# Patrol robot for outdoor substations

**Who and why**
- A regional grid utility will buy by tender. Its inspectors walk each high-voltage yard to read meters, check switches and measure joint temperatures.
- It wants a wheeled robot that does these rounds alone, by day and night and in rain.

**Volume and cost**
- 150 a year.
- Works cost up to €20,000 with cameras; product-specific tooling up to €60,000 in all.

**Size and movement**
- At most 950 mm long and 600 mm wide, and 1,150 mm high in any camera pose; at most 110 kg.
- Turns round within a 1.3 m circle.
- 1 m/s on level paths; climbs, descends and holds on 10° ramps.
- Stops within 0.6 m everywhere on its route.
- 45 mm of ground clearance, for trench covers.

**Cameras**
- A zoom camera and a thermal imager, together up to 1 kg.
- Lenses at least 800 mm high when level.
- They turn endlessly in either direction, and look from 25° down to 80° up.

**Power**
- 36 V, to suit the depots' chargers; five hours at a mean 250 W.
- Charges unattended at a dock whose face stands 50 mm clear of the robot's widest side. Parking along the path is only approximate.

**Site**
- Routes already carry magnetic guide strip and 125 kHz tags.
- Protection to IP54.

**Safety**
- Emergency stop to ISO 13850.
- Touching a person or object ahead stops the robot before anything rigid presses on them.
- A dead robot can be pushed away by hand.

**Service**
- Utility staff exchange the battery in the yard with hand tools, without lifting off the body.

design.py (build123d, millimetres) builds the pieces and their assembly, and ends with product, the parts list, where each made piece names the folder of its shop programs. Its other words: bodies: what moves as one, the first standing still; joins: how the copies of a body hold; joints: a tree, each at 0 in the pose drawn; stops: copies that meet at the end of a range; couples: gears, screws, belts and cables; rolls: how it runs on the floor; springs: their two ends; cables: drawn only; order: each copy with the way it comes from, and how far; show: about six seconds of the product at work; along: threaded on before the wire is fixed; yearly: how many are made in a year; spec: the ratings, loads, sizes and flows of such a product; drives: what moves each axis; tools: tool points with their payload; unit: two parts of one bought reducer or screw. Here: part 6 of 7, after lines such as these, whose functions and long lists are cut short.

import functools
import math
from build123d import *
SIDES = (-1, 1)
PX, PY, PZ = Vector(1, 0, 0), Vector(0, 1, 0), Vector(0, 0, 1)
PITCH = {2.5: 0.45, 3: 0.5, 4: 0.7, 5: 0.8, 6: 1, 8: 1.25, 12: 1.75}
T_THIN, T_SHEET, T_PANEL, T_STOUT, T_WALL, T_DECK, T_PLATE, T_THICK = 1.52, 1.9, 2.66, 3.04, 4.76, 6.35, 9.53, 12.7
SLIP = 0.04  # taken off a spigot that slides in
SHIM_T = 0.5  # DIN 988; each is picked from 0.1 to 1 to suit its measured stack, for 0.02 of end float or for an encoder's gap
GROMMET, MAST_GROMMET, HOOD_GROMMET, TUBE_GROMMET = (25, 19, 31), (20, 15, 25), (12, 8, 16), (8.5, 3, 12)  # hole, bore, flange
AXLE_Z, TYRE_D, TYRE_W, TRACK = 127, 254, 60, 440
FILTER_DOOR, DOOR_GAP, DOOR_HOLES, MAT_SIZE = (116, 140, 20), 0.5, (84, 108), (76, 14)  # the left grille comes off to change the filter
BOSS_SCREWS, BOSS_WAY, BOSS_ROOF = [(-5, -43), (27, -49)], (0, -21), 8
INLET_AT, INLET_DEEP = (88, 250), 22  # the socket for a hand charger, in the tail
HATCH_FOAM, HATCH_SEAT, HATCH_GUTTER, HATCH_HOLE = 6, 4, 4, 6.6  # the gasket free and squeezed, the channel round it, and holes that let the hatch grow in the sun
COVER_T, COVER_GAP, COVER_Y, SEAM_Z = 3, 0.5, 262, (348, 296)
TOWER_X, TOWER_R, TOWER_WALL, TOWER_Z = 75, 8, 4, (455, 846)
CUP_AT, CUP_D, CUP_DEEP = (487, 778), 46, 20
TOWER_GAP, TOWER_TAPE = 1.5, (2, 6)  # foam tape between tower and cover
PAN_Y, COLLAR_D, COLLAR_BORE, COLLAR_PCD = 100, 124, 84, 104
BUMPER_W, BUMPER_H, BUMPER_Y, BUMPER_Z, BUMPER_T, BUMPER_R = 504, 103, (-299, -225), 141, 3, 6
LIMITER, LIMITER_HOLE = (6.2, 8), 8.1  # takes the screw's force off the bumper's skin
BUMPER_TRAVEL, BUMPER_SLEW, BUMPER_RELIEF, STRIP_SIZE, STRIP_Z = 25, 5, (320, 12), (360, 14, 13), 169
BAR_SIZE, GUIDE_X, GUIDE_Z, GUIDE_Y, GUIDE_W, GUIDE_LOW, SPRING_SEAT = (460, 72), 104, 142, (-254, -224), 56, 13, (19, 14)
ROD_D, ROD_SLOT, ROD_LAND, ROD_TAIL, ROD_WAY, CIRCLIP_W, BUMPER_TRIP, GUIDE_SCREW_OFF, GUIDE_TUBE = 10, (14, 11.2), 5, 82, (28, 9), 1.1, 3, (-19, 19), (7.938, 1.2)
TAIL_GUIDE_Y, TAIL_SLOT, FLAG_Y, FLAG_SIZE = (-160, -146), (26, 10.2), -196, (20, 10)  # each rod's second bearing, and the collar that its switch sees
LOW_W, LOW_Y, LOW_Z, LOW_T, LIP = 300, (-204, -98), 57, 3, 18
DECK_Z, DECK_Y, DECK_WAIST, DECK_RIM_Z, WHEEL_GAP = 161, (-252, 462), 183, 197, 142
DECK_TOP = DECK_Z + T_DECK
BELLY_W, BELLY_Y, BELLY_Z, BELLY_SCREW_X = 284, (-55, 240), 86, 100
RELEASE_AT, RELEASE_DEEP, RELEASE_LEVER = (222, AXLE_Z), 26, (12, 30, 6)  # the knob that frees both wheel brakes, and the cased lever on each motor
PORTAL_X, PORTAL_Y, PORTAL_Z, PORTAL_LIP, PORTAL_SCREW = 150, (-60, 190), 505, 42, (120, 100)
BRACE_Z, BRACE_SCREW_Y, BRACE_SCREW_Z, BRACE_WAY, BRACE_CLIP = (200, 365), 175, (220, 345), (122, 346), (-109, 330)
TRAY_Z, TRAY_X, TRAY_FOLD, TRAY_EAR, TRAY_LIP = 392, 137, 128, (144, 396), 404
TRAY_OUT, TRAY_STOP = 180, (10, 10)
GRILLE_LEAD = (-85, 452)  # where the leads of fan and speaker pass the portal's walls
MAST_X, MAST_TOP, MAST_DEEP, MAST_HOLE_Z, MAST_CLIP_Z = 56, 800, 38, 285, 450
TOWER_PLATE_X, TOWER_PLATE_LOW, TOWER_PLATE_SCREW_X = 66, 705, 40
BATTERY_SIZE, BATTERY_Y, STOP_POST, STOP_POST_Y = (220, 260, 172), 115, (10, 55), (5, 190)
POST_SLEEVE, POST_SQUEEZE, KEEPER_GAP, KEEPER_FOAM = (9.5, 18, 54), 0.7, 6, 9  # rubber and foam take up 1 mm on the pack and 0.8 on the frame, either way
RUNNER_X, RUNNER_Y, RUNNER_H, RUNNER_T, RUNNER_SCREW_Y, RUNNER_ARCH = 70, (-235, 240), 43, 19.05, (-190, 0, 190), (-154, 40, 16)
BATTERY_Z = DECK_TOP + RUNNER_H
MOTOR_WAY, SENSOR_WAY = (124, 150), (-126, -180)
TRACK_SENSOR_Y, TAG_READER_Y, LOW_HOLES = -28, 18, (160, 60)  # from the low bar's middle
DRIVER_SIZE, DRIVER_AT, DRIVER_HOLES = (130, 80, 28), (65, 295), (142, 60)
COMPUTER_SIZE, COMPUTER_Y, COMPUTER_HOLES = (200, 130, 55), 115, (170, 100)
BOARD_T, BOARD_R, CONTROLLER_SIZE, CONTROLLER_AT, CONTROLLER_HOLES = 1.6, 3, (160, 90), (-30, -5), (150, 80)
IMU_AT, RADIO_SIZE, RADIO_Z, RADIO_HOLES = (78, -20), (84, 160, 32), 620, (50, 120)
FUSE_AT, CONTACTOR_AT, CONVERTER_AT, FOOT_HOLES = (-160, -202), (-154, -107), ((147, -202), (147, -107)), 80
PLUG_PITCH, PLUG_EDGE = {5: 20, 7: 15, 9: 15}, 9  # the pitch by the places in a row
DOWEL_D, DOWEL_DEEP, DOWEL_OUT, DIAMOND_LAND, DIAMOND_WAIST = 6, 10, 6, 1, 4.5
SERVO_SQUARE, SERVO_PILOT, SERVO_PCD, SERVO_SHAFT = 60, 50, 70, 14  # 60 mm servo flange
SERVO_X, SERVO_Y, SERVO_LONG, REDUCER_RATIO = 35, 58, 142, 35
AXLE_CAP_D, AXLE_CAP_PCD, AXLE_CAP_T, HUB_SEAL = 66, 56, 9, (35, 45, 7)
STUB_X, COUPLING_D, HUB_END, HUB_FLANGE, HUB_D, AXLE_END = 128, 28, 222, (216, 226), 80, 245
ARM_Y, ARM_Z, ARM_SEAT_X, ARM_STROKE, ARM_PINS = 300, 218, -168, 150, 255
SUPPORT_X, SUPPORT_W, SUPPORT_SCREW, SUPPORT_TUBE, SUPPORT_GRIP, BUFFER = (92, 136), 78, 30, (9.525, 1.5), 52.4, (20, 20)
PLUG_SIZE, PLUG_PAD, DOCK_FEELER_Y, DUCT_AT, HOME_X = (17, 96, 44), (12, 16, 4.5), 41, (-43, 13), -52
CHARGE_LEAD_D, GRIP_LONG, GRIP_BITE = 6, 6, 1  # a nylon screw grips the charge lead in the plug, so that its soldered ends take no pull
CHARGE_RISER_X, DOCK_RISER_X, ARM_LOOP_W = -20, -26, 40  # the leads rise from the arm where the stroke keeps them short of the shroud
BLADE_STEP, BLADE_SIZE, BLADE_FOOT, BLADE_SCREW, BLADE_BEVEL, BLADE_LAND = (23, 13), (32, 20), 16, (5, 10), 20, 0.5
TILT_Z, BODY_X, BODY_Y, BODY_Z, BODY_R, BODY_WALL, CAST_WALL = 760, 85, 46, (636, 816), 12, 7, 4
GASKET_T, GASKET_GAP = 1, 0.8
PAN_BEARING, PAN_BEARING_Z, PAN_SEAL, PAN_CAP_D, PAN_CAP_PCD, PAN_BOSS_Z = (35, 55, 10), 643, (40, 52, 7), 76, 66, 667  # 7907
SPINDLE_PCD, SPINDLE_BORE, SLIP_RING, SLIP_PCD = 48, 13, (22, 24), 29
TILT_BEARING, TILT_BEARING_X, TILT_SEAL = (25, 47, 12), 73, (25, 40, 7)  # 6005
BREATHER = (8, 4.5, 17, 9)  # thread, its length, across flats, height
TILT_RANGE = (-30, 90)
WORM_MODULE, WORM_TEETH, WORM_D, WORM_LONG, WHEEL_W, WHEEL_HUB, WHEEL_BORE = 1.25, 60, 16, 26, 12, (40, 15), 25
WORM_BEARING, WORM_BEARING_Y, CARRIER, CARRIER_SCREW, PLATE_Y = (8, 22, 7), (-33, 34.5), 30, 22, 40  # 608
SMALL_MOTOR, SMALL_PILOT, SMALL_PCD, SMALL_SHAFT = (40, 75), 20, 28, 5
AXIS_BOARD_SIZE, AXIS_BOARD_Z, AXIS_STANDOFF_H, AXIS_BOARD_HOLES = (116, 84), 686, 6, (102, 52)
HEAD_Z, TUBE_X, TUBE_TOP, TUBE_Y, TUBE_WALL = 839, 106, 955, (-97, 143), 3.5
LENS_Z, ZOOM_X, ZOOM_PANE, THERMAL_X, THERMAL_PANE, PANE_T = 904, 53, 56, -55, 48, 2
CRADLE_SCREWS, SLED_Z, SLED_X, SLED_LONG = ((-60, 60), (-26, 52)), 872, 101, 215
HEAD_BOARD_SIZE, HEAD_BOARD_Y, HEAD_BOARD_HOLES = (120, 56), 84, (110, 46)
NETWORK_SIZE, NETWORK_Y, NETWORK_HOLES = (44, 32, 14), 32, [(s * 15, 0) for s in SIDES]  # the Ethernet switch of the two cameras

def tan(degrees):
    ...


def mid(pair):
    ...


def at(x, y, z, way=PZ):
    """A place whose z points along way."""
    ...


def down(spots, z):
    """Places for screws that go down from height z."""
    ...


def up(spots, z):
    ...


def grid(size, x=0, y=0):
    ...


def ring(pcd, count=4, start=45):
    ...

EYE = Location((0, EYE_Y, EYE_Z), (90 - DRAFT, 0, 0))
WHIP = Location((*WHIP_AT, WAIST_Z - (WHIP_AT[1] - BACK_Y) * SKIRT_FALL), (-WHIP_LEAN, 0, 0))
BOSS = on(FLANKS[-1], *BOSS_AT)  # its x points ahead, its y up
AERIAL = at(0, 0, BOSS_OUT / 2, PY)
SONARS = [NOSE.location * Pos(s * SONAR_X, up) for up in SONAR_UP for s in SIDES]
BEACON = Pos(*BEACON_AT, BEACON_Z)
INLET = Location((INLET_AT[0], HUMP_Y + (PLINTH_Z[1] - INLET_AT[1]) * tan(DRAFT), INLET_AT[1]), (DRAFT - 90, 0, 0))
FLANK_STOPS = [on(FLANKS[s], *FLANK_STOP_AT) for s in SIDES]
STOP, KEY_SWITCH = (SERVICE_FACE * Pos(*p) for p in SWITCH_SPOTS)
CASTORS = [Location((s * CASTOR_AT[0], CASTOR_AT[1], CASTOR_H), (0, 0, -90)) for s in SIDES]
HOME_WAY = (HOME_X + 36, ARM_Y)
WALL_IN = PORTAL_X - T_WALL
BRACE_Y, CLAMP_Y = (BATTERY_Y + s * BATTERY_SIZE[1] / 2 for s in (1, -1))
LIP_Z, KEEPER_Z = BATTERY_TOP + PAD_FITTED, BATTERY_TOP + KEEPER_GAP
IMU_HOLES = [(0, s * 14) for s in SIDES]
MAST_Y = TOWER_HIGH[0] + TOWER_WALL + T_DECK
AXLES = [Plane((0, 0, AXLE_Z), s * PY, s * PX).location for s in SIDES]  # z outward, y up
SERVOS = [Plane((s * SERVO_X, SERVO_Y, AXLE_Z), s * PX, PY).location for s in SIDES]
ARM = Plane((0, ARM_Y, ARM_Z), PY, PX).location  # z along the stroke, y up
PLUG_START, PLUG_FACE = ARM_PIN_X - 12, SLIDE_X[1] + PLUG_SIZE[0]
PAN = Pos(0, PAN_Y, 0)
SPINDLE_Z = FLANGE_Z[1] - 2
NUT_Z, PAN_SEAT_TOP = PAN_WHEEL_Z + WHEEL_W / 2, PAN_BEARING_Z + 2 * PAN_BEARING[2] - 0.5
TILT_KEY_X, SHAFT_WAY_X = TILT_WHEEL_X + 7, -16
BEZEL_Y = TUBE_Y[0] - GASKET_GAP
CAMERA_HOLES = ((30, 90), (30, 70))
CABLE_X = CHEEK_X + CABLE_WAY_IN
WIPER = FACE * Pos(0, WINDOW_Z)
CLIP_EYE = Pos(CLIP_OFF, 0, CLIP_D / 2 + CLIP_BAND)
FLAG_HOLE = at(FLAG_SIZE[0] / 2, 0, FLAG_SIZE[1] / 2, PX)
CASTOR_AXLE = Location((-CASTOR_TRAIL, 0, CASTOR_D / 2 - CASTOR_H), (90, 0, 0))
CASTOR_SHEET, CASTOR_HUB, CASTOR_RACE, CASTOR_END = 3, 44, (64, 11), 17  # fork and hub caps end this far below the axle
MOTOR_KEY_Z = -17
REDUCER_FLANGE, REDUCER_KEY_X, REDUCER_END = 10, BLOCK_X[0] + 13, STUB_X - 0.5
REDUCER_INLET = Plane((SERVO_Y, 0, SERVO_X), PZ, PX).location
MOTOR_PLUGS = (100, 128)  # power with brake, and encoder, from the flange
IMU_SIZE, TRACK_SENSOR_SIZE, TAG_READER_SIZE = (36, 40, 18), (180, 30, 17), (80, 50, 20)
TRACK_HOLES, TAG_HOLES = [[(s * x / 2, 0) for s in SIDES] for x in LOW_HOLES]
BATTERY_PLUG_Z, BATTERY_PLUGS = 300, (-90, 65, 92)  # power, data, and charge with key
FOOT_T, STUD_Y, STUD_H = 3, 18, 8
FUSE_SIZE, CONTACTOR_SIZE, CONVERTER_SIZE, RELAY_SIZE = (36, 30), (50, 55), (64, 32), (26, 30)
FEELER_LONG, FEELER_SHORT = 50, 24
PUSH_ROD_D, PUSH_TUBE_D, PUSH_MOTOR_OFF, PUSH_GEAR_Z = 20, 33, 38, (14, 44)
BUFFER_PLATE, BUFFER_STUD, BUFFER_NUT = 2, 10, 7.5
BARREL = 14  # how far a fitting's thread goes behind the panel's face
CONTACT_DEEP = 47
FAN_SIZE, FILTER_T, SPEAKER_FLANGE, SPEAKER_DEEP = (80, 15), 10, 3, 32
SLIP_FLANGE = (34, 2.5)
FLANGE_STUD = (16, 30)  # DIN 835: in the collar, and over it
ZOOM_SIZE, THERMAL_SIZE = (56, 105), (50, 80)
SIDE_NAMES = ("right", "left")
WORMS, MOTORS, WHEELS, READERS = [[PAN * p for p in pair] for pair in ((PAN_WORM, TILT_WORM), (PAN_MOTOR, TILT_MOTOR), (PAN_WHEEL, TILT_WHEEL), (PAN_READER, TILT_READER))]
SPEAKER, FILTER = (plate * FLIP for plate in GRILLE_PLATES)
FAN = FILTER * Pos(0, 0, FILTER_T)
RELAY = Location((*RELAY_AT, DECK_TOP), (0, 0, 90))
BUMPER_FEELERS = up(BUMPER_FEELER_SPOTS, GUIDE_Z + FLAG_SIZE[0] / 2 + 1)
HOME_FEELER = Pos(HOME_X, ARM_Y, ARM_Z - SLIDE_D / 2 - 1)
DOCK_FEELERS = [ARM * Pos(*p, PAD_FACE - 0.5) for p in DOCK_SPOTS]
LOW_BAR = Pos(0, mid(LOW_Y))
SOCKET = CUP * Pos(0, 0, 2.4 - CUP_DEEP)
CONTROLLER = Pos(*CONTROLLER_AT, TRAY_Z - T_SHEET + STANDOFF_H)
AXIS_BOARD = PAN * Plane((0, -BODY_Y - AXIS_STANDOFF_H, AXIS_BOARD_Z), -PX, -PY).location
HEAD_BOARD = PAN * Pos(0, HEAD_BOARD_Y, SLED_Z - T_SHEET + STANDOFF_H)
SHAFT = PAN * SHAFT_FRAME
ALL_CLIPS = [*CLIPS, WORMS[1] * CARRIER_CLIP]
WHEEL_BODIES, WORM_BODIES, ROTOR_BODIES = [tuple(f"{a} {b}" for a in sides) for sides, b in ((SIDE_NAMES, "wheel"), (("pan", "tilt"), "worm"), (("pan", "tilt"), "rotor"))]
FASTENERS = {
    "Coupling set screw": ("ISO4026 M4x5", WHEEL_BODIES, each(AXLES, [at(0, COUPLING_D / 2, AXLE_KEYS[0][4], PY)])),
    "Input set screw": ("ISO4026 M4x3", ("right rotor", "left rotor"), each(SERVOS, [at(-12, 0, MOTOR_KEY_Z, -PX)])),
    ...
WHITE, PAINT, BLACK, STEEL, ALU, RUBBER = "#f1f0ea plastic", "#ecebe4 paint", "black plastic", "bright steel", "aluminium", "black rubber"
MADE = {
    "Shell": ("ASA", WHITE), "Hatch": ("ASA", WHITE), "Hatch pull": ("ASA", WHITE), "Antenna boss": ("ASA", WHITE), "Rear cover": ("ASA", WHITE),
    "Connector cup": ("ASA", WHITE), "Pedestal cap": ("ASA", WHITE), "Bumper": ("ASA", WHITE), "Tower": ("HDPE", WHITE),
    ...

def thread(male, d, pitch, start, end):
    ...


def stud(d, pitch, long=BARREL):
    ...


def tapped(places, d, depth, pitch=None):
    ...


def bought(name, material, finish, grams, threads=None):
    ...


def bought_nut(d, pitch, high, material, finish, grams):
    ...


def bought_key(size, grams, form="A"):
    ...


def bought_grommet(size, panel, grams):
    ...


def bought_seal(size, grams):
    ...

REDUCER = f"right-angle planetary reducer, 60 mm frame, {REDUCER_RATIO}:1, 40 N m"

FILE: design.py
WHEEL_MOTOR = "brushless servo motor 36 V 200 W, 0.64 N m, 3000 rpm, with 24 V spring brake of 0.5 N m, monitored hand release and 2500-line encoder"
AXIS_MOTOR = "brushless motor 40 x 75, 24 V 63 W, 0.2 N m at 3.3 A, with Hall sensors and 24 V spring brake"
CASTOR = f"blue outdoor swivel castor 125 with hub caps and sealed races, fork and caps ending {CASTOR_END} mm below the axle, 200 kg"
PUSH_ROD = f"electric linear actuator 24 V, 200 N, 15 mm/s, stroke {ARM_STROKE}, with end switches"
MOUNT = "rubber buffer mount 20 x 20 M6, stud 10 mm and tapped hole"
SIGNAL, WHIP_AERIAL = "LED signal lamp 50 mm, green, 24 V 2 W", "whip antenna 433 MHz with tilting base"
STOP_BUTTON, MAIN_SWITCH = "latching mushroom stop switch for a 22 mm hole, IP65, 2 NC, 24 V 4 A", "key-operated switch for a 22 mm hole, IP65, 1 NO, 48 V 2 A"
BLOWER, CAPSULE = "axial fan 80 x 80 x 15, 24 V 3 W, IP55", "capsule slip ring 22 mm, 4 x 5 A, 8 signal and Ethernet"
SPOT, FLOOD, SERVO = "LED spot 36 mm, 12 V 3 W, IP66", "LED lamp 46 mm, 12 V 6 W, IP66", "standard servo, digital, 180 deg, 5 V, 2 N m"
PAN_PAIR = "angular contact ball bearing 7907, 35 x 55 x 10, one of a preloaded back-to-back pair"
ENCODER = "absolute magnetic ring encoder 52 x 40, 17 bit, 5 V"
BRAKE_RELEASE = "twist-lock pull knob for two Bowden cables, M10x1 bush"
BOUGHT = {
    "Battery": bought("LiFePO4 battery 36 V 50 Ah in a V0 case, with protection, balancing, thermistors, key input, a fused charge port and two bar handles", "LiFePO4 cells in a steel case", "dark blue paint", 19500),
    "Wheel driver": bought("servo driver 24-48 V, 10 A, 25 A peak, with CAN, two-channel safe stop input (SS1, then STO), torque limit and brake output", ALU, "black paint", 380),
    "Computer": bought("fanless industrial computer 12 V 35 W, all sockets in front: 4 Ethernet (one PoE), 2 CAN, 6 serial, USB, amplified audio, 2.4 GHz WLAN and 433 MHz modem", ALU, "dark grey paint", 1900, tapped(up(grid(COMPUTER_HOLES), 0), 4, 10)),
    "Inertial unit": bought("inertial measurement unit 5 V 0.5 W", ALU, "orange paint", 50, tapped(up(IMU_HOLES, 0), 4, 10)),
    "Radio": bought("5.8 GHz wireless bridge, PoE 8 W", "ABS", "light grey plastic", 350, tapped(up(grid(RADIO_HOLES), 0), 4, 10)),
    "Fuse box": bought("two-pole fuse box 58 V with a 40 A main fuse and a 10 A fuse", "PA6", BLACK, 90),
    "Contactor": bought("sealed DC contactor 50 A, coil 24 V 4 W, with 0.8 s off-delay and a mirror contact", "PA6", BLACK, 220),
    "Charge relay": bought("sealed two-pole DC relay 58 V 20 A, normally open, coil 24 V 1.5 W", "PA6", BLACK, 70),
    "Converter 24 V": bought("DC converter 30-48 V to 24 V 10 A", ALU, ALU, 280),
    "Converter 12 V": bought("DC converter 30-48 V to 12 V 10 A", ALU, ALU, 280),
    "Track sensor": bought("magnetic track sensor 24 V 1 W, 16 points, RS485", ALU, "black paint", 180, tapped(up(TRACK_HOLES, 0), 4, 10)),
    "Tag reader": bought("RFID tag reader 125 kHz, 24 V 1 W, RS485", "ABS", BLACK, 120, tapped(up(TAG_HOLES, 0), 4, 10)),
    "Beacon base": bought(SIGNAL, "PC", "dark grey plastic", 22, stud(22, 1.5)),
    "Beacon dome": bought(SIGNAL, "PC", "#2fd24a plastic", 18),
    "Beacon nut": bought_nut(22, 1.5, 5, "PA6", BLACK, 2),
    "Driving camera": bought("flush camera 12 V 1.5 W, IP67", ALU, "black paint", 30, stud(19, 1, 30)),
    "Driving camera nut": bought_nut(19, 1, 4, "brass", "nickel", 5),
    "Sonar": bought("ultrasonic sensor with angled head, 24 V 0.5 W, RS485, IP67", "PBT", WHITE, 16, stud(18, 1, 20)),
    "Sonar nut": bought_nut(18, 1, 5, "PA6", BLACK, 1),
    "Rod antenna": bought("rubber rod antenna 2.4 GHz, bulkhead mount", "brass in TPU", BLACK, 22, stud(8, 1)),
    "Rod antenna nut": bought_nut(8, 1, 4, "brass", "nickel", 3),
    "Whip base": bought(WHIP_AERIAL, "brass", "chrome", 45, stud(10, 1)),
    "Whip": bought(WHIP_AERIAL, "stainless steel", "black paint", 20),
    "Whip nut": bought_nut(10, 1, 4, "brass", "nickel", 3),
    "Radio socket": bought("N bulkhead socket 50 ohm", "brass", "nickel", 35, stud(16, 1, 12) + [thread(True, 16, 1.058, (0, 0, 3), (0, 0, 15))]),
    "Stub antenna": bought("stub antenna 5.8 GHz on an N plug, IP67", "brass in TPU", BLACK, 18, tapped([Pos(0, 0, 15)], 16, 10, 1.058)),
    "Radio socket nut": bought_nut(16, 1, 3, "brass", "nickel", 3),
    "Stop collar": bought(STOP_BUTTON, "PA6", "yellow plastic", 14, stud(22, 1.5)),
    "Stop head": bought(STOP_BUTTON, "PA6", "red plastic", 14),
    "Stop contacts": bought(STOP_BUTTON, "PA6", "grey plastic", 32, tapped([Pos(0, 0, -TOWER_WALL)], 22, BARREL + 1 - TOWER_WALL, 1.5)),
    "Key switch": bought(MAIN_SWITCH, "zinc", "nickel", 45, stud(22, 1.5)),
    "Key switch contacts": bought(MAIN_SWITCH, "PA6", "grey plastic", 32, tapped([Pos(0, 0, -TOWER_WALL)], 22, BARREL + 1 - TOWER_WALL, 1.5)),
    "Speaker": bought("waterproof loudspeaker 80 x 80, 8 ohm 10 W", "ABS", BLACK, 170),
    "Filter frame": bought("fan filter frame 80 x 80 x 10, open", "ABS", BLACK, 14), "Filter mat": bought("water-repellent filter mat {} x {}, IP54".format(*MAT_SIZE), "foam", "black foam", 2),
    "Charge inlet": bought("keyed charging socket for a 22 mm hole, 2 poles, 60 V 20 A, touch-proof, with screw cap, IP67", "PA6", BLACK, 24, stud(22, 1.5, INLET_DEEP)),
    "Charge inlet nut": bought_nut(22, 1.5, 5, "PA6", BLACK, 2),
    "Release bush": bought(BRAKE_RELEASE, "brass", "nickel", 22, stud(10, 1, RELEASE_DEEP)), "Release knob": bought(BRAKE_RELEASE, "PA6", BLACK, 14),
    "Release nut": bought_nut(10, 1, 4, "brass", "nickel", 3),
    "Fan frame": bought(BLOWER, "PBT", BLACK, 30),
    "Fan rotor": bought(BLOWER, "PBT", BLACK, 24),
    **{name: bought(f"blind rivet nut M5, flat head {head} high, sheet 3-5.5", "zinc steel", "zinc steel", 2, tapped([Pos(0, 0, -6.5)], 5, 5.5))
       for name, head in (("Cover nut", COVER_GAP), ("Tower lid nut", GASKET_GAP))},
    "Tower tape": bought("self-adhesive EPDM foam tape {} x {}".format(*TOWER_TAPE), "foam", "light grey foam", 1),
    "Deck grommet": bought_grommet(GROMMET, 6.4, 4), "Frame grommet": bought_grommet(MAST_GROMMET, 3, 2.2), "Hood grommet": bought_grommet(HOOD_GROMMET, 2, 1),
    "Tube grommet": bought_grommet(TUBE_GROMMET, 3.5, 0.7),
    "Cable clip": bought("nylon P-clip 10 mm, 10 wide, M4, black", "PA6", BLACK, 0.85) | {"flexible": True},
    "Cable sleeve": bought("rubber cable sleeve for a 7 mm hole and a 5 mm cable, 12 long", "rubber EPDM", RUBBER, 0.3),
    "Finger guard": bought("wire finger guard for an 80 mm fan", "steel", "chrome", 16),
    "Breather": bought("screw-in pressure vent M8, IP67", "stainless steel", "stainless steel", 12, stud(BREATHER[0], PITCH[8], BREATHER[1])),
    "Battery post": bought("aluminium round spacer M5 x 55, plain, outside 10", ALU, ALU, 8),
    "Post sleeve": bought("EPDM tube {} x {}, cut to {}".format(*POST_SLEEVE), "rubber EPDM", RUBBER, 11),
    "Hatch spacer": bought(f"aluminium round spacer M5 x {HATCH_SEAT}, plain, outside 10", ALU, ALU, 0.6),
    "Rod collar": bought("shaft collar DIN 705 A 10, stainless", "stainless steel", "stainless steel", 17, tapped([FLAG_HOLE], 5, (FLAG_SIZE[0] - ROD_D) / 2)),
    "Bumper sleeve": bought("compression limiter M6, {1} x {0} x {2}, stainless".format(*LIMITER, BUMPER_T), "stainless steel", "stainless steel", 0.5),
    "Tray stop": bought("aluminium round spacer M5 x 10, plain, outside 10", ALU, ALU, 1.5),
    "Flange stud": bought("stud DIN 835 M8 x 30, A2", "stainless steel", "stainless steel", 18, [thread(True, 8, PITCH[8], (0, 0, a), (0, 0, b)) for a, b in ((0, -FLANGE_STUD[0]), (8, FLANGE_STUD[1]))]),
    **{f"{name} shim": bought(f"shim ring DIN 988 {size} x {SHIM_T}", "steel", STEEL, grams) for name, size, grams in (("Axle", "37 x 47", 2.6), ("Worm", "16 x 22", 0.7), ("Tilt", "25 x 35", 1.8), ("Reader", "3 x 6", 0.08))},
    "Worm wheel": bought(f"throated worm wheel, module {WORM_MODULE}, {WORM_TEETH} teeth, for a one-start worm of {WORM_D}, bore 25 H7 with keyway, bronze CuSn12", "phosphor bronze", "bronze", 520),
    "Diamond pin": bought(f"diamond locating pin, hardened, shank {DOWEL_D} r6 x {DOWEL_DEEP}, head {DOWEL_D - SLIP} x {DOWEL_OUT}", "steel", STEEL, 3),
    "Arm pin": bought("slotted spring pin ISO 8752 6 x 40", "spring steel", "blackened steel", 5.3),
    "Hub seal": bought_seal(HUB_SEAL, 9), "Pan seal": bought_seal(PAN_SEAL, 14), "Tilt seal": bought_seal(TILT_SEAL, 11),
    **{f"{name} bearing {ring} ring": {"bought": f"BEARING {size}"} for name, size in (("Wheel", 6204), ("Tilt", 6005), ("Worm", 608)) for ring in ("outer", "inner")},
    "Pan bearing outer ring": bought(PAN_PAIR, "bearing steel", STEEL, 48),
    "Pan bearing inner ring": bought(PAN_PAIR, "bearing steel", STEEL, 26),
    "Coupling key": bought_key("5 x 5 x 20", 4), "Motor key": bought_key("5 x 5 x 20", 4), "Reducer key": bought_key("5 x 5 x 16", 3), "Hub key": bought_key("6 x 6 x 20", 5),
    "Wheel key": bought_key("8 x 7 x 20", 8), "Right cheek key": bought_key("6 x 6 x 10", 2.6, "AB"), "Left cheek key": bought_key("6 x 6 x 8", 2, "AB"), "Arm key": bought_key("6 x 6 x 25", 7),
    "Axle washer": bought("heavy washer DIN7349 13 x 30 x 6", "zinc steel", "zinc steel", 27),
    "Tyre": bought("solid rubber tyre 254 x 60 for a 6 inch split rim", "rubber", RUBBER, 1900),
    "Reducer case": bought(REDUCER, "steel and aluminium", ALU, 1450, tapped([REDUCER_INLET * Pos(*p) for p in ring(SERVO_PCD)], 5, REDUCER_FLANGE)),
    "Reducer output": bought(REDUCER, "steel", STEEL, 230),
    "Reducer input": bought(REDUCER, "steel", STEEL, 115, tapped([at(-12, 0, MOTOR_KEY_Z, -PX)], 4, 3)),
    "Wheel motor": bought(WHEEL_MOTOR, "steel and aluminium", "black paint", 1375),
    "Wheel motor shaft": bought(WHEEL_MOTOR, "steel", STEEL, 125),
    "Castor plate": bought(CASTOR, "zinc steel", "zinc steel", 300),
    "Castor fork": bought(CASTOR, "steel", "#123a78 paint", 390),
    "Castor wheel": bought(CASTOR, "polyurethane", "#1450a8 plastic", 360),
    "Castor cap": bought(CASTOR, "PA6", "#3f9be0 plastic", 5),
    "Bumper switch": bought("inductive safety switch M8x1 x 24, 2 mm on all metals, 24 V, two self-tested PNP outputs, on while it sees metal", "brass", "nickel", 8, stud(8, 1, FEELER_SHORT)),
    "Home switch": bought("inductive switch M8x1 x 50, 4 mm on all metals, 24 V, PNP NO", "brass", "nickel", 14, stud(8, 1, FEELER_LONG)),
    "Dock switch": bought("inductive switch M8x1 x 24, 2 mm on all metals, 24 V, PNP NO", "brass", "nickel", 8, stud(8, 1, FEELER_SHORT)),
    "Switch nut": bought_nut(8, 1, 3, "brass", "nickel", 2),
    "Push rod case": bought(PUSH_ROD, "aluminium and zinc", ALU, 780),
    "Push rod": bought(PUSH_ROD, "stainless steel", "chrome", 300),
    "Buffer foot": bought(MOUNT, "zinc steel", "zinc steel", 7, stud(6, 1, BUFFER_STUD)),
    "Buffer rubber": bought(MOUNT, "rubber", RUBBER, 6),
    "Buffer head": bought(MOUNT, "zinc steel", "zinc steel", 7, tapped([Pos(0, 0, BUFFER[1])], 6, BUFFER_NUT)),
    "Slip ring": bought(CAPSULE, "PBT", BLACK, 22),
    "Slip ring rotor": bought(CAPSULE, "PBT", BLACK, 6),
    "Spindle nut": bought("slotted lock nut KM5, M25x1.5", "steel", STEEL, 28, tapped(up([(0, 0)], 0), WHEEL_BORE, 7, 1.5)),
    "Encoder ring": bought(ENCODER + ", ring", "stainless steel", "black ferrite", 30),
    "Encoder reader": bought(ENCODER + ", reader", "PBT", BLACK, 5, tapped([Pos(s * 5, 0) for s in SIDES], 3, 6)),
    "Axis motor": bought(AXIS_MOTOR, "steel", "black paint", 470, tapped(down(ring(SMALL_PCD), 0), 3, 5)),
    "Axis motor shaft": bought(AXIS_MOTOR, "steel", STEEL, 13),
    "Zoom camera": bought("network block camera 1080p, 30x zoom, with microphone, 12 V 5 W", ALU, "black paint", 320, tapped(up([(0, y) for y in CAMERA_HOLES[0]], 0), 4, 8)),
    "Thermal camera": bought("radiometric network thermal imager 384 x 288, autofocus, with temperatures and control over Ethernet, 12 V 4 W", ALU, "black paint", 380, tapped(up([(0, y) for y in CAMERA_HOLES[1]], 0), 4, 8)),
    "Network module": bought("embedded 3-port Ethernet module, 100 Mbit/s, 12 V 1 W", ALU, "black paint", 30, tapped(up(NETWORK_HOLES, 0), 4, 10)),
    "Glass pane": bought(f"coated glass window {ZOOM_PANE} x 2", "glass", "#59626f glass", 12),
    "Germanium pane": bought(f"coated germanium window {THERMAL_PANE} x 2", "germanium", "#343b4d glass", 19),
    "Head lamp": bought(SPOT, ALU, "dark grey paint", 25), "Head lamp lens": bought(SPOT, "glass", "#6a6d72 glass", 3),
    "Pod lamp": bought(FLOOD, ALU, "grey paint", 80), "Pod lamp lens": bought(FLOOD, "glass", "#44464d glass", 10),
    "Wiper servo": bought(SERVO, "PA6", BLACK, 58), "Wiper servo output": bought(SERVO, "steel", STEEL, 2),
    "Wiper spacer": bought("aluminium round spacer M3 x 20, plain, outside 6", ALU, ALU, 1),
}
BLACKENED = ("Skirt screw", "Grille screw", "Door screw", "Hatch screw", "Cover screw", "Tower screw", "Bumper screw", "Rim screw", "Hood screw", "Cheek screw", "Lid screw", "Bezel screw", "Floor screw",
             "Pod ring screw", "Grease screw", "Bonding screw")
PIECES = {
    **{name: {"folder": name.lower().replace(" ", "_"), "material": material, "finish": finish} for name, (material, finish) in MADE.items()},
    **BOUGHT,
    **{name: {"bought": designation, **({"finish": "blackened steel"} if name in BLACKENED else {})} for name, (designation, _, _) in FASTENERS.items()},
}
PIECES["Flange nut"]["finish"] = "stainless steel"
PIECES["Nylon grip screw"].update(material="PA6", finish=BLACK)
PIECES["Wiper leaf"]["flexible"] = True
PIECES["Axle"]["threads"] = [thread(True, 12, PITCH[12], (0, 0, HUB_END + 2), (0, 0, AXLE_END))]
PIECES["Spindle"]["threads"] = [thread(True, WHEEL_BORE, 1.5, (0, 0, NUT_Z), (0, 0, NUT_Z + 8))]


# ---------------------------------------------------------------- bodies and joints


def copies(names, *numbers):
    """copies("Axle, Hub", 1, 2) names the first two of each."""
    return [f"{name}-{k}" for name in names.split(", ") for k in numbers or (1,)]


def fasteners_on(body):
    found = []
    for name, (_, bodies, places) in FASTENERS.items():
        bodies = [bodies] if isinstance(bodies, str) else bodies
        found += [f"{name}-{k + 1}" for k in range(len(places)) if bodies[k * len(bodies) // len(places)] == body]
    return found


BODIES = {
    "chassis": ["Deck-1"],
    **{body: copies("Axle, Coupling, Coupling key, Reducer key, Hub key, Hub, Axle washer, Rim, Rim ring, Tyre, Reducer output", n) + copies("Wheel bearing inner ring", 2 * n - 1, 2 * n)
       for n, body in enumerate(WHEEL_BODIES, 1)},
    **{f"{side} rotor": copies("Wheel motor shaft, Motor key, Reducer input", n) for n, side in enumerate(SIDE_NAMES, 1)},
    **{f"{side} fork": copies("Castor fork", n) + copies("Castor cap", 2 * n - 1, 2 * n) for n, side in enumerate(SIDE_NAMES, 1)},
    **{f"{side} castor": copies("Castor wheel", n) for n, side in enumerate(SIDE_NAMES, 1)},
    "bumper": copies("Bumper, Bumper bar, Bumper strip") + copies("Bumper rod, Bumper sleeve, Rod collar", 1, 2),
    "arm": copies("Push rod, Arm tube, Arm plug, Arm pin") + copies("Blade", 1, 2, 3) + copies("Dock switch", 1, 2) + copies("Switch nut", 4, 5),
    "pan": copies("Pan housing, Pan cap, Pan seal, Front lid, Rear lid, Front gasket, Rear gasket, Axis board, Board plate, Pan gear plate, Tilt gear plate")
    + copies("Pan bearing outer ring, Encoder reader, Worm carrier, Axis motor, Cartridge, Tilt bearing outer ring, Tilt seal, Worm shim", 1, 2) + copies("Worm bearing outer ring, Mesh eccentric, Reader shim", 1, 2, 3, 4) + copies("Cable clip", 4),
    "slip rotor": ["Slip ring rotor-1"],
    **{body: copies("Worm, Gear", n) + copies("Worm bearing inner ring", 2 * n - 1, 2 * n) for n, body in enumerate(WORM_BODIES, 1)},
    **{body: copies("Axis motor shaft, Pinion", n) for n, body in enumerate(ROTOR_BODIES, 1)},
    "tilt": copies("Head tube, Tilt shaft, Tilt sleeve, Right cheek, Left cheek, Cradle, Hood, Bezel, Window plate, Rear cap, Sled, Head board, Zoom camera, Thermal camera, Glass pane, Germanium pane, Wiper servo, Wiper bush")
    + copies("Worm wheel, Wheel key, Encoder ring", 2) + copies("Tilt bearing inner ring, Head gasket, Head lamp, Head lamp lens, Pod, Pod lamp, Pod lamp lens, Pod ring, Hood grommet, Tube grommet", 1, 2)
    + copies("Cheek cap, Cable cap, Breather, Counterweight, Tilt shim, Cable sleeve, Right cheek key, Left cheek key, Network module") + copies("Wiper spacer", 1, 2, 3, 4),
    "wiper": copies("Wiper shaft, Wiper arm, Wiper leaf, Wiper holder, Wiper blade, Wiper servo output"),
}


def pairs(first, second, how, *numbers):
    """Joins between copies; a number stands for both, a pair for the first's and the second's."""
    return [[f"{first}-{a}", f"{second}-{b}", how] for a, b in ((n, n) if isinstance(n, int) else n for n in numbers or (1,))]


TWO_EACH, FOUR_IN_ONE = ((1, 1), (2, 1), (3, 2), (4, 2)), ((1, 1), (2, 1), (3, 1), (4, 1))
# Screws without a lock nut go in with thread adhesive, which also seals those that pass a wall; the worms and gears run in grease. Neither is drawn
# One ring of each bearing is pressed on the bench; the other slides into place, so that no fit is made through the balls.
JOINS = [
    *pairs("Wheel bearing inner ring", "Axle", "press", *TWO_EACH), *pairs("Worm bearing inner ring", "Worm", "press", *TWO_EACH),
    *pairs("Pan bearing outer ring", "Pan housing", "press", 1, (2, 1)), *pairs("Tilt bearing outer ring", "Cartridge", "press", 1, 2),
    *pairs("Hub seal", "Axle cap", "press", 1, 2), *pairs("Pan seal", "Pan cap", "press"), *pairs("Tilt seal", "Cartridge", "press", 1, 2),
    *pairs("Block dowel", "Axle block", "press", 1, 2), *pairs("Diamond pin", "Axle block", "press", 1, 2),
    *pairs("Tyre", "Rim", "press", 1, 2), *pairs("Post sleeve", "Battery post", "press", 1, 2, 3, 4),
    *pairs("Arm pin", "Arm tube", "press"), *pairs("Wiper bush", "Bezel", "press"), *pairs("Tilt stop pin", "Right cheek", "press"), *pairs("Cable sleeve", "Left cheek", "press"),
    *pairs("Axis standoff", "Board plate", "press", *FOUR_IN_ONE), *pairs("Door nut", "Grille plate", "press", *[(k + 1, 2) for k in range(4)]),
    *pairs("Brace nut", "Portal brace", "press", *FOUR_IN_ONE), *pairs("Controller standoff", "Tray", "press", *FOUR_IN_ONE), *pairs("Head standoff", "Sled", "press", *FOUR_IN_ONE),
    *pairs("Hatch nut", "Hatch frame", "press", *FOUR_IN_ONE), *pairs("Grille nut", "Grille plate", "press", *[(k + 1, k // 4 + 1) for k in range(8)]),
    *pairs("Cover nut", "Shell", "crimp", 1, (2, 1)), *pairs("Tower lid nut", "Tower", "crimp", *FOUR_IN_ONE), *pairs("Connector cup", "Tower", "snap"), *pairs("Arm shroud", "Shell", "snap"),
    *pairs("Hatch gutter", "Shell", "glue"), *pairs("Hatch frame", "Hatch gutter", "glue"), *pairs("Hatch gasket", "Hatch frame", "glue"), *pairs("Hatch pull", "Hatch", "glue"), *pairs("Mast curb", "Shell", "glue"),
    *pairs("Hatch spacer", "Hatch frame", "glue", *FOUR_IN_ONE), *pairs("Battery pad", "Battery clamp", "glue"), *pairs("Bumper strip", "Bumper bar", "glue"), *pairs("Splash strip", "Deck", "glue"),
    *pairs("Tower tape", "Rear cover", "glue"), *pairs("Cross rib", "Hatch", "glue", 1, (2, 1)), *pairs("Side rib", "Hatch", "glue", 1, (2, 1)), *pairs("Keeper pad", "Portal brace", "glue"),
    *pairs("Collar curb", "Shell", "glue"), *pairs("Collar boot", "Collar curb", "glue"), *pairs("Pedestal cap", "Pedestal tail", "glue"), *pairs("Guard flap", "Wheel guard", "glue", 1, 2),
    *pairs("Guard rim", "Shell", "glue", 1, (2, 1)), *pairs("Wheel guard", "Guard rim", "glue", 1, 2), *pairs("Guard seal", "Deck", "glue", *FOUR_IN_ONE),
    *pairs("Pedestal seal", "Shell", "glue"), *pairs("Pedestal cap", "Pedestal seal", "glue"), *pairs("Pedestal tail", "Pedestal seal", "glue"),
    *pairs("Encoder ring", "Worm wheel", "glue", 1, 2), *pairs("Cheek cap", "Right cheek", "glue"),
    *pairs("Window plate", "Bezel", "glue"), *pairs("Glass pane", "Window plate", "glue"), *pairs("Germanium pane", "Window plate", "glue"),
    *pairs("Head lamp", "Bezel", "glue", 1, (2, 1)), *pairs("Pod lamp", "Pod", "glue", 1, 2), *pairs("Wiper blade", "Wiper holder", "glue"),
    *pairs("Head lamp lens", "Head lamp", "glue", 1, 2), *pairs("Pod lamp lens", "Pod lamp", "glue", 1, 2), *pairs("Beacon dome", "Beacon base", "glue"),  # sealed in by the lamps' makers
]


def hinge(name, on, place, axis, moves=None, **more):
    return {"name": name, "type": "hinge", "on": on, "moves": moves or name, "at": list(place.position), "axis": list(axis), **more}

JOINTS = [
    *[hinge(body, "chassis", AXLES[k] * Pos(0, 0, TRACK / 2), PX) for k, body in enumerate(WHEEL_BODIES)],
    *[hinge(f"{side} rotor", "chassis", SERVOS[k], PY) for k, side in enumerate(SIDE_NAMES)],
    *[hinge(f"{side} swivel", "chassis", CASTORS[k], PZ, f"{side} fork") for k, side in enumerate(SIDE_NAMES)],
    *[hinge(f"{side} castor", f"{side} fork", CASTORS[k] * CASTOR_AXLE, PX) for k, side in enumerate(SIDE_NAMES)],
    hinge("pan", "chassis", PAN * Pos(0, 0, PAN_BEARING_Z), PZ),
    hinge("slip rotor", "chassis", PAN * Pos(0, 0, SPINDLE_Z), PZ),  # it turns with the pan axis, led by its clipped leads
    hinge("tilt", "pan", SHAFT, -PX, range=list(TILT_RANGE)),
    *[hinge(body, "pan", place, PY) for body, place in zip(WORM_BODIES + ROTOR_BODIES, WORMS + MOTORS)],
    hinge("wiper", "tilt", PAN * WIPER, PY, range=[0, 180]),
    {"name": "charging arm", "type": "slide", "on": "chassis", "moves": "arm", "at": [mid(SUPPORT_X), ARM_Y, ARM_Z], "axis": [1, 0, 0], "range": [0, ARM_STROKE]},
    {"name": "bumper", "type": "slide", "on": "chassis", "moves": "bumper", "at": [0, mid(GUIDE_Y), GUIDE_Z], "axis": [0, 1, 0], "range": [0, BUMPER_TRAVEL]},
]


# ---------------------------------------------------------------- cables

CONTROLLER_PLUGS = [["coil", "right bumper", "track", "tag", "left bumper", "right sonars", "left sonars", "beacon", "supply"],
                    ["right driver", "push rod", "arm switches", "stop", "battery", "computer", "left driver", "fan", "pan-tilt"]]
AXIS_PLUGS = [["tilt Halls", "tilt reader", "video", "pan reader", "pan Halls"], ["tilt motor", "head", None, "supply", "pan motor"]]
HEAD_PLUGS = [["right pod", "thermal", "right lamp", "servo", "left lamp", "network", "left pod"], [None, None, None, None, None, "supply", "zoom"]]


def plug_spots(rows, size):
    """Where a board's plugs stand, by name."""
    return {name: ((k - (len(row) - 1) / 2) * PLUG_PITCH[len(row)], way * (size[1] / 2 - PLUG_EDGE)) for way, row in zip(SIDES, rows) for k, name in enumerate(row) if name}


def off(place, *points):
    return [(place * Pos(*p)).position for p in points]


def plug(board, rows, size, name, rise):
    """A cable's way from its plug, straight up from the board."""
    x, y = plug_spots(rows, size)[name]
    return off(board, (x, y, BOARD_T), (x, y, BOARD_T + rise))


def ahead(name, side=0):
    """From a plug of the controller's front row out over the tray's edge, and to one side of the battery's way."""
    start, top = plug(CONTROLLER, CONTROLLER_PLUGS, CONTROLLER_SIZE, name, 30)
    return [start, top, top - PY * 45, *[(side * 128, top.Y - 65, top.Z)] * abs(side)]


def bight(x, z, way=1):
    """A service loop behind the portal, which pays out as the tray is drawn to its stop; it ends behind the battery."""
    y = PORTAL_Y[1]
    return [(x, y + 10, z), (x + way * TRAY_OUT / 2, y + 14, z - 4), (x + way * TRAY_OUT / 2, y + 48, z - 12), (x, y + 52, z - 16), (x, BRACE_Y + 12, KEEPER_Z + 12)]


def from_computer(x, z):
    """From a socket in the computer's front up to height z."""
    return [(x, COMPUTER_FRONT, PORT_Z), (x, COMPUTER_FRONT - 20, PORT_Z), (x, COMPUTER_FRONT - 20, z)]


def to_grille(end):
    """Round the front of a portal wall to the fan or speaker, which leaves slack as the tray is drawn to its stop."""
    y, z = GRILLE_LEAD
    return [(math.copysign(TRAY_FOLD, end.X), y, z), (end.X, y, z), (end.X, end.Y, z), end]


def arm_loop(x, y, high):
    """A standing loop over the charging arm, which pays out its stroke."""
    return [(x, ARM_Y + y, ARM_Z + 45), (x, ARM_Y + y, ARM_Z + high), (x + ARM_LOOP_W, ARM_Y + y, ARM_Z + high)]


def astern(name, dx, dy, rise=60):
    """From a plug of the controller's rear row over the computer, and down through the clip behind the portal."""
    start, top = plug(CONTROLLER, CONTROLLER_PLUGS, CONTROLLER_SIZE, name, rise)
    return [start, top, *bight(top.X, top.Z), *clipped(1, dx, dy, 40)]


def clipped(k, dx, dy, reach=20):
    """Through a P-clip, at dx and dy from its middle: downward, or rearward if it lies level."""
    return sorted(off(ALL_CLIPS[k] * CLIP_EYE, (dx, -reach, dy), (dx, reach, dy)), key=lambda p: p.Y - p.Z)


def post(unit, size, x, end, rise=36):
    """From a terminal of a unit on the deck, straight up."""
    return off(Pos(unit[0] + x, unit[1] + end * STUD_Y, DECK_TOP + size[1] + STUD_H), (0, 0, 0), (0, 0, rise))


def stations(body, points, d):
    """A way of straights and bends of three diameters' radius, where there is room for them."""
    points = [Vector(*p) for p in points]
    ways = [(b - a).normalized() for a, b in zip(points, points[1:])]
    found = [(points[0], ways[0])]
    for k, corner in enumerate(points[1:-1]):
        room = min((corner - points[k]).length / (2.1 if k else 1.1), (points[k + 2] - corner).length / (2.1 if k < len(points) - 3 else 1.1))
        lead = min(max(3.2 * d * tan(ways[k].get_angle(ways[k + 1]) / 2), d), room)
        found += [(corner - ways[k] * lead, ways[k]), (corner + ways[k + 1] * lead, ways[k + 1])]
    return [[body, [round(v, 2) for v in p], [round(v, 3) for v in way]] for p, way in found + [(points[-1], ways[-1])]]


def cable(d, colour, *points, on="chassis", then=None):
    """then: the body and points of its far end, beyond a joint."""
    return {"d": d, "finish": f"{colour} rubber", "through": stations(on, points, d) + (stations(*then, d) if then else [])}


def bowden_cable(side):
    """From the side of a brake's lever case to the release knob, in two wide arcs."""
    start = Vector(side * SERVO_X + RELEASE_LEVER[0] / 2, SERVO_Y + SERVO_LONG + RELEASE_LEVER[2] / 2, AXLE_Z)
    end = Vector(BELLY_W / 2 - RELEASE_DEEP, RELEASE_AT[0] - 2.2 * side, AXLE_Z)
    chord = (end - start).normalized()
    found = [(start, PX), ((start + end) / 2, chord * 2 * chord.X - PX), (end, PX)]
    return {"d": 4, "finish": "black rubber", "through": [["chassis", [round(v, 2) for v in p], [round(v, 3) for v in way]] for p, way in found]}


def battery_plug(k, reach=35, dz=0):
    y = BATTERY_Y - BATTERY_SIZE[1] / 2 - 10
    return [(BATTERY_PLUGS[k], y, BATTERY_PLUG_Z + dz), (BATTERY_PLUGS[k], y - reach, BATTERY_PLUG_Z + dz)]


def along_wall(off_middle):
    """From the battery's charge plug round its left side, through the clip and the brace."""
    x, z = BRACE_WAY[0] + off_middle, BRACE_WAY[1]
    return [*battery_plug(2, 30, off_middle), (x, CLAMP_Y - 40, z), *clipped(2, 0, -off_middle, 40), (x, BRACE_SCREW_Y - 25, z), (x, BRACE_Y + 30, z)]


def across_deck(y, d):
    """Down to the deck, under the runners' arches and up again, clear of the battery's way."""
    x, y = BATTERY_SIZE[0] / 2 + 12, RUNNER_ARCH[0] + y
    return [(-x, y, BATTERY_Z + 45), (-x, y, DECK_TOP + d / 2), (x, y, DECK_TOP + d / 2), (x, y, BATTERY_Z + 45)]


def controller_plug(name, rise=30):
    return plug(CONTROLLER, CONTROLLER_PLUGS, CONTROLLER_SIZE, name, rise)


def axis_plug(name):
    """From a plug on the board's front over its top edge; the leads of the lower row pass between those of the upper."""
    (x, y), edge = plug_spots(AXIS_PLUGS, AXIS_BOARD_SIZE)[name], -AXIS_BOARD_SIZE[1] / 2
    if y < 0:
        return off(AXIS_BOARD, (x, y, BOARD_T), (x, y, 14), (x, edge - 17, 9))
    between = x - math.copysign(PLUG_PITCH[5] / 2, x)
    return off(AXIS_BOARD, (x, y, BOARD_T), (x, y, 20), (between, edge + 16, 19), (between, edge - 24, 8))


def network_port(x, y, *further):
    """From a socket on top of the cameras' Ethernet switch."""
    top = SLED_Z + NETWORK_SIZE[2]
    return off(PAN, (x, NETWORK_Y + y, top), (x, NETWORK_Y + y, top + 14), *further)


def head_plug(name, rise=26):
    return plug(HEAD_BOARD, HEAD_PLUGS, HEAD_BOARD_SIZE, name, rise)


def up_the_mast(dx, dy):
    """Through the mast's grommet and clip."""
    low, high = clipped(0, dx, dy)[::-1]
    return [(dx, MAST_Y - 60, MAST_HOLE_Z - dy), (dx, low.Y + 14, MAST_HOLE_Z - dy), (dx, low.Y + 14, MAST_HOLE_Z + 60), low, high]


def to_switch(place, dx):
    """Behind the radio to a contact block, with a loop that lets the tower's lid come away."""
    y, z, passing = place.position.Y - CONTACT_DEEP, place.position.Z, MAST_Y + T_STOUT + RADIO_SIZE[2] + 6
    return [*up_the_mast(dx, -1.7), (8 * dx, passing, RADIO_Z - RADIO_SIZE[1] / 2 - 20), (8 * dx, passing, TOWER_PLATE_LOW),
            (20 * dx, passing - 15, TOWER_PLATE_LOW + 20), (20 * dx, passing - 15, z + 36), (4 * dx, passing - 15, z + 36), (4 * dx, passing - 15, z), (4 * dx, y, z)]


def sensor_way(x, y, z=LOW_Z + 55):
    return [(SENSOR_WAY[0] + x, SENSOR_WAY[1] + y, BATTERY_PLUG_Z), (SENSOR_WAY[0] + x, SENSOR_WAY[1] + y, z)]


def floor_sensor(y, size, x):
    return off(LOW_BAR, (x, y, LOW_Z + 50), (x, y, LOW_Z + LOW_T + size[2]))


DRIVER_X, DRIVER_LOW, DRIVER_FRONT = WALL_IN - DRIVER_SIZE[2] / 2, DRIVER_AT[1] - DRIVER_SIZE[1] / 2, DRIVER_AT[0] - DRIVER_SIZE[0] / 2
COMPUTER_FRONT = COMPUTER_Y - COMPUTER_SIZE[1] / 2
SLIP_LOW, PORT_Z = SPINDLE_Z - SLIP_FLANGE[1], TRAY_Z + 35
CABLES = [
    cable(11, "red", *battery_plug(0, 55), (FUSE_AT[0] - 8, -125, BATTERY_PLUG_Z + 10), *post(FUSE_AT, FUSE_SIZE, -8, 1, 105)[::-1]),
    cable(11, "red", *post(FUSE_AT, FUSE_SIZE, 9, -1, 62), *post(CONTACTOR_AT, CONTACTOR_SIZE, 3, -1, 50)[::-1]),
    cable(6, "red", *post(FUSE_AT, FUSE_SIZE, -8, -1, 45), *across_deck(-6, 6), *post(CONVERTER_AT[0], CONVERTER_SIZE, -15, -1, 45)[::-1]),
    cable(5, "red", *post(CONVERTER_AT[0], CONVERTER_SIZE, 15, -1), *post(CONVERTER_AT[1], CONVERTER_SIZE, 15, -1)[::-1]),
    cable(6, "red", *ahead("supply", 1), *post(CONVERTER_AT[0], CONVERTER_SIZE, -15, 1, 100)[::-1]),
    cable(5, "red", *post(CONVERTER_AT[1], CONVERTER_SIZE, -20, -1, 130), (90, -90, PORT_Z), (90, COMPUTER_FRONT, PORT_Z)),
    cable(3, "blue", *ahead("coil", -1), (*CONTACTOR_AT, BATTERY_PLUG_Z + 30), (*CONTACTOR_AT, DECK_TOP + CONTACTOR_SIZE[1])),
    cable(4, "grey", *controller_plug("battery", 45), (-10, -10, 445), (-10, -90, 445), *battery_plug(1)[::-1]),
    cable(9, "red", *post(CONTACTOR_AT, CONTACTOR_SIZE, -4, 1, 22), (-DRIVER_X, PORTAL_Y[0], DRIVER_LOW + 18), (-DRIVER_X, DRIVER_FRONT, DRIVER_LOW + 18)),
    cable(9, "red", *post(CONTACTOR_AT, CONTACTOR_SIZE, 14, 1, 32), *across_deck(5, 9), (DRIVER_X, -70, DRIVER_LOW + 18), (DRIVER_X, DRIVER_FRONT, DRIVER_LOW + 18)),
    *[c for k, (s, side) in enumerate(zip(SIDES, SIDE_NAMES)) for c in (
        *[cable(d, colour, (s * DRIVER_X, y, DRIVER_LOW), (s * DRIVER_X, y, DRIVER_LOW - 20), (s * MOTOR_WAY[0], MOTOR_WAY[1] + shift, DECK_TOP + 25), (s * MOTOR_WAY[0], MOTOR_WAY[1] + shift, AXLE_Z),
                *off(SERVOS[k], (SERVO_SQUARE / 2 + 30, 0, z), (SERVO_SQUARE / 2 + 10, 0, z)))
          for d, colour, y, shift, z in ((8, "orange", 100, -5, MOTOR_PLUGS[0]), (6, "green", 120, 6, MOTOR_PLUGS[1]))],
        cable(5, "grey", *controller_plug(f"{side} driver", 40), (s * 118, -20, TRAY_Z + 48), (s * 118, -105, TRAY_Z + 48), (s * DRIVER_X, -105, DRIVER_LOW + 62), (s * DRIVER_X, DRIVER_FRONT, DRIVER_LOW + 62)),
        cable(3, "black", *ahead(f"{side} bumper", s), (s * 124, -200, BATTERY_PLUG_Z), (s * 124, -200, BATTERY_Z - 6), *off(BUMPER_FEELERS[k], (0, 0, -FEELER_SHORT - 32), (0, 0, -FEELER_SHORT))),
        cable(3, "black", *ahead(f"{side} sonars"), *off(SONARS[k + 2], (0, 0, -40), (0, 0, -20))),
        cable(3, "black", *off(SONARS[k + 2], (0, -5, -20), (0, -5, -40)), *off(SONARS[k], (0, 0, -40), (0, 0, -20))))],
    cable(4, "black", *ahead("track", -1), *sensor_way(-4, 3), *floor_sensor(TRACK_SENSOR_Y, TRACK_SENSOR_SIZE, -70)),
    cable(4, "black", *ahead("tag", -1), *sensor_way(4, 3), *floor_sensor(TAG_READER_Y, TAG_READER_SIZE, -20)),
    cable(3, "black", *ahead("beacon"), *off(BEACON, (0, 0, -70), (0, 0, -BARREL))),
    *[cable(4, "yellow", start, top, top - PY * 45, *off(place, (5, 62, -35), (5, 19, -35)))  # each flank's stop button shares the plug of its bumper switch
      for place, (start, top) in zip(FLANK_STOPS, [controller_plug(f"{side} bumper", 60) for side in SIDE_NAMES])],
    cable(3, "black", *controller_plug("fan", 52), *to_grille(*off(FAN, (-25, -FAN_SIZE[0] / 2, 8)))),
    cable(3, "black", *from_computer(-38, GRILLE_LEAD[1]), *to_grille(*off(SPEAKER, (0, -25, 26)))),
    cable(4, "black", *off(EYE, (0, 0, -30), (0, 0, -42)), (10, -50, 470), (50, 10, PORT_Z), (50, COMPUTER_FRONT, PORT_Z)),
    cable(3, "grey", (IMU_AT[0], IMU_AT[1] + IMU_SIZE[1] / 2, TRAY_Z + 10), (IMU_AT[0], COMPUTER_FRONT, TRAY_Z + 10)),
    cable(4, "grey", *controller_plug("computer", 26), (controller_plug("computer")[0].X, COMPUTER_FRONT, controller_plug("computer", 26)[1].Z)),
    cable(3, "black", *off(BOSS * AERIAL, (0, 0, -BARREL), (0, 0, BOSS_WAY[1])), *off(BOSS, (*BOSS_WAY, -30)), (-125, -90, PORT_Z - 20), (-105, 0, PORT_Z + 10), (-80, 25, PORT_Z + 10), (-80, COMPUTER_FRONT, PORT_Z + 10)),
    cable(3, "black", *off(WHIP, (0, 0, -BARREL), (0, 0, -28)), (-168, 322, 234), (-166, 296, 252), (-125, 290, 252), (-85, 264, 350), *bight(-85, 478, 1)[::-1], *from_computer(82, 478)[::-1]),
    cable(5, "blue", *from_computer(62, 462), *bight(62, 462, -1), (20, BRACE_Y + 35, MAST_HOLE_Z), *up_the_mast(0, 2.3), (0, MAST_Y + 22, RADIO_Z - 105), (0, MAST_Y + 22, RADIO_Z - RADIO_SIZE[1] / 2)),
    cable(4, "black", (-30, MAST_Y + 22, RADIO_Z + RADIO_SIZE[1] / 2), (-30, MAST_Y + 22, CUP_AT[1] - 40), *off(SOCKET, (0, 0, -32), (0, 0, -12))),
    cable(4, "yellow", *controller_plug("stop", 60), *bight(-45, TRAY_Z + 68), (-45, BRACE_Y + 30, MAST_HOLE_Z + 5), *to_switch(STOP, -2.05)),
    cable(4, "yellow", *along_wall(-3), (90, MAST_Y - 100, MAST_HOLE_Z + 10), *to_switch(KEY_SWITCH, 2.05)),
    cable(5, "black", *astern("push rod", 0, 2.4), *off(ARM * Pos(PUSH_MOTOR_OFF, 0, ARM_SEAT_X + 70), (0, 45, 0), (0, 17, 0))),
    cable(3, "black", *astern("arm switches", 0, -2.6, 66), (BRACE_CLIP[0], BRACE_Y + 9, DECK_TOP + 16), (HOME_WAY[0], BRACE_Y + 20, DECK_TOP + 16), (*HOME_WAY, DECK_TOP + 16), (*HOME_WAY, DECK_Z - 36),
          *off(HOME_FEELER, (0, 0, -70), (0, 0, -FEELER_LONG))),
    *[cable(3, "black", *astern("arm switches", 3 * s, -0.4, 70), (BRACE_CLIP[0], BRACE_Y + 12, ARM_Z + 45), *arm_loop(-75, s * DOCK_FEELER_Y, 112),
            then=("arm", [*off(ARM, (s * DOCK_FEELER_Y, 50, DOCK_RISER_X), (s * DOCK_FEELER_Y, 0, DOCK_RISER_X)), *off(place, (0, 0, -FEELER_SHORT))])) for s, place in zip(SIDES, DOCK_FEELERS)],
    cable(3, "blue", *astern("arm switches", 0, 0, 63), (BRACE_CLIP[0], BRACE_Y + 12, ARM_Z + 30), (-80, 352, ARM_Z + 30), *off(RELAY, (0, 0, RELAY_SIZE[1] + 45), (0, 0, RELAY_SIZE[1]))),
    cable(6, "red", *along_wall(2), (105, 366, 322), *off(RELAY, (-4, -STUD_Y, RELAY_SIZE[1] + 120), (-4, -STUD_Y, RELAY_SIZE[1] + STUD_H))),
    cable(6, "red", *off(INLET, (0, 0, -INLET_DEEP), (0, 0, -65)), (INLET_AT[0], 385, 310), *off(RELAY, (4, -STUD_Y, RELAY_SIZE[1] + 112), (4, -STUD_Y, RELAY_SIZE[1] + STUD_H))),
    *[bowden_cable(s) for s in SIDES],
    cable(CHARGE_LEAD_D, "red", *off(RELAY, (0, STUD_Y, RELAY_SIZE[1] + STUD_H), (0, STUD_Y, RELAY_SIZE[1] + 65)), *arm_loop(-62, DUCT_AT[0] + 8, 135),
          then=("arm", off(ARM, (DUCT_AT[0], DUCT_AT[1] + 50, CHARGE_RISER_X), (*DUCT_AT, CHARGE_RISER_X), (*DUCT_AT, PLUG_FACE)))),
    *[cable(2, colour, *off(ARM, (*DUCT_AT, PLUG_FACE), (DUCT_AT[0] + 4, 19, PLUG_FACE + 2), (k * BLADE_STEP[0], 19, PLUG_FACE + 2), (k * BLADE_STEP[0], end, PLUG_FACE + 2)), on="arm")
      for colour, k, end in (("red", -1, BLADE_FOOT - BLADE_STEP[1]), ("green", 0, BLADE_FOOT), ("black", 1, BLADE_STEP[1] + 1))],  # soldered to the blades' feet
    cable(5, "blue", *from_computer(72, 470), (60, PAN_Y + 85, 470), (4, PAN_Y + 85, 470), (4, PAN_Y, 470), (4, PAN_Y, SLIP_LOW)),
    cable(6, "grey", *controller_plug("pan-tilt", 82), (36, PAN_Y + 70, 482), (-4, PAN_Y + 70, 482), (-4, PAN_Y, 482), (-4, PAN_Y, SLIP_LOW)),
    *[cable(d, colour, *off(PAN, (0, dx, SPINDLE_Z + SLIP_RING[1] + 9), (0, dx, NUT_Z)), *clipped(3, dx, 0, 12)[::-1], *off(PAN, (2 * dx - 8, -22, NUT_Z + 46)), *axis_plug(name)[::-1], on="pan")
      for d, colour, dx, name in ((6, "grey", -1.8, "supply"), (3, "blue", 3, "video"))],
    *[cable(d, "black", *off(Pos(MOTORS[k].position), *[(s * dx, PLATE_Y - SMALL_MOTOR[1] + 7, SMALL_MOTOR[0] / 2 + z) for z in (-0.4, 18)]), *axis_plug(f"{axis} {name}")[::-1], on="pan")
      for k, (s, axis) in enumerate(zip(SIDES, ("pan", "tilt"))) for d, dx, name in ((4, -4, "motor"), (3, 4, "Halls"))],
    cable(3, "grey", *off(READERS[0], (8, 0, -6), (52, 0, -6), (52, 0, -81)), *off(PAN, (-20, -41, TILT_Z - 36), (-20, -41, TILT_Z - 12)), *axis_plug("pan reader")[::-1], on="pan"),
    cable(3, "grey", *off(READERS[1], (0, 4, -6), (0, 22, -6), (26, 24, -12), (26, 24, -70)), *axis_plug("tilt reader")[::-1], on="pan"),
    cable(5, "grey", *axis_plug("head"), *off(PAN, (-10, -54, TILT_Z + 10), (-58, -40, TILT_Z + 12), (-48, -34, TILT_Z + 34), (SHAFT_WAY_X - 4, -42, TILT_Z + 28)), on="pan",  # a loop for the tilt
          then=("tilt", [*off(PAN, (SHAFT_WAY_X - 2, -36, TILT_Z), (SHAFT_WAY_X + 2, 0, TILT_Z), (CABLE_X + 1.3, 0, TILT_Z - 3.3), (CABLE_X, 0, HEAD_Z - 15), (CABLE_X, 0, SLED_Z - 14), (CABLE_X - 9, 0, SLED_Z - 4),
                              (CABLE_X - 9, 0, LENS_Z), (CABLE_X - 9, 100, LENS_Z + 6)), *head_plug("supply")[::-1]])),
    *[c for x, size, name in ((ZOOM_X, ZOOM_SIZE, "zoom"), (THERMAL_X, THERMAL_SIZE, "thermal")) for c in (
        cable(3, "red", *off(PAN, (x, BEZEL_Y + size[1], LENS_Z), (x, 30, LENS_Z)), *head_plug(name, 18)[::-1], on="tilt"),
        cable(3, "blue", *network_port(math.copysign(14, x), -8, *[(math.copysign(40, x), y, LENS_Z - 4) for y in (NETWORK_Y - 8, BEZEL_Y + size[1])]), on="tilt"))],
    cable(4, "grey", *network_port(14, 8), *head_plug("network", 20)[::-1], on="tilt"),
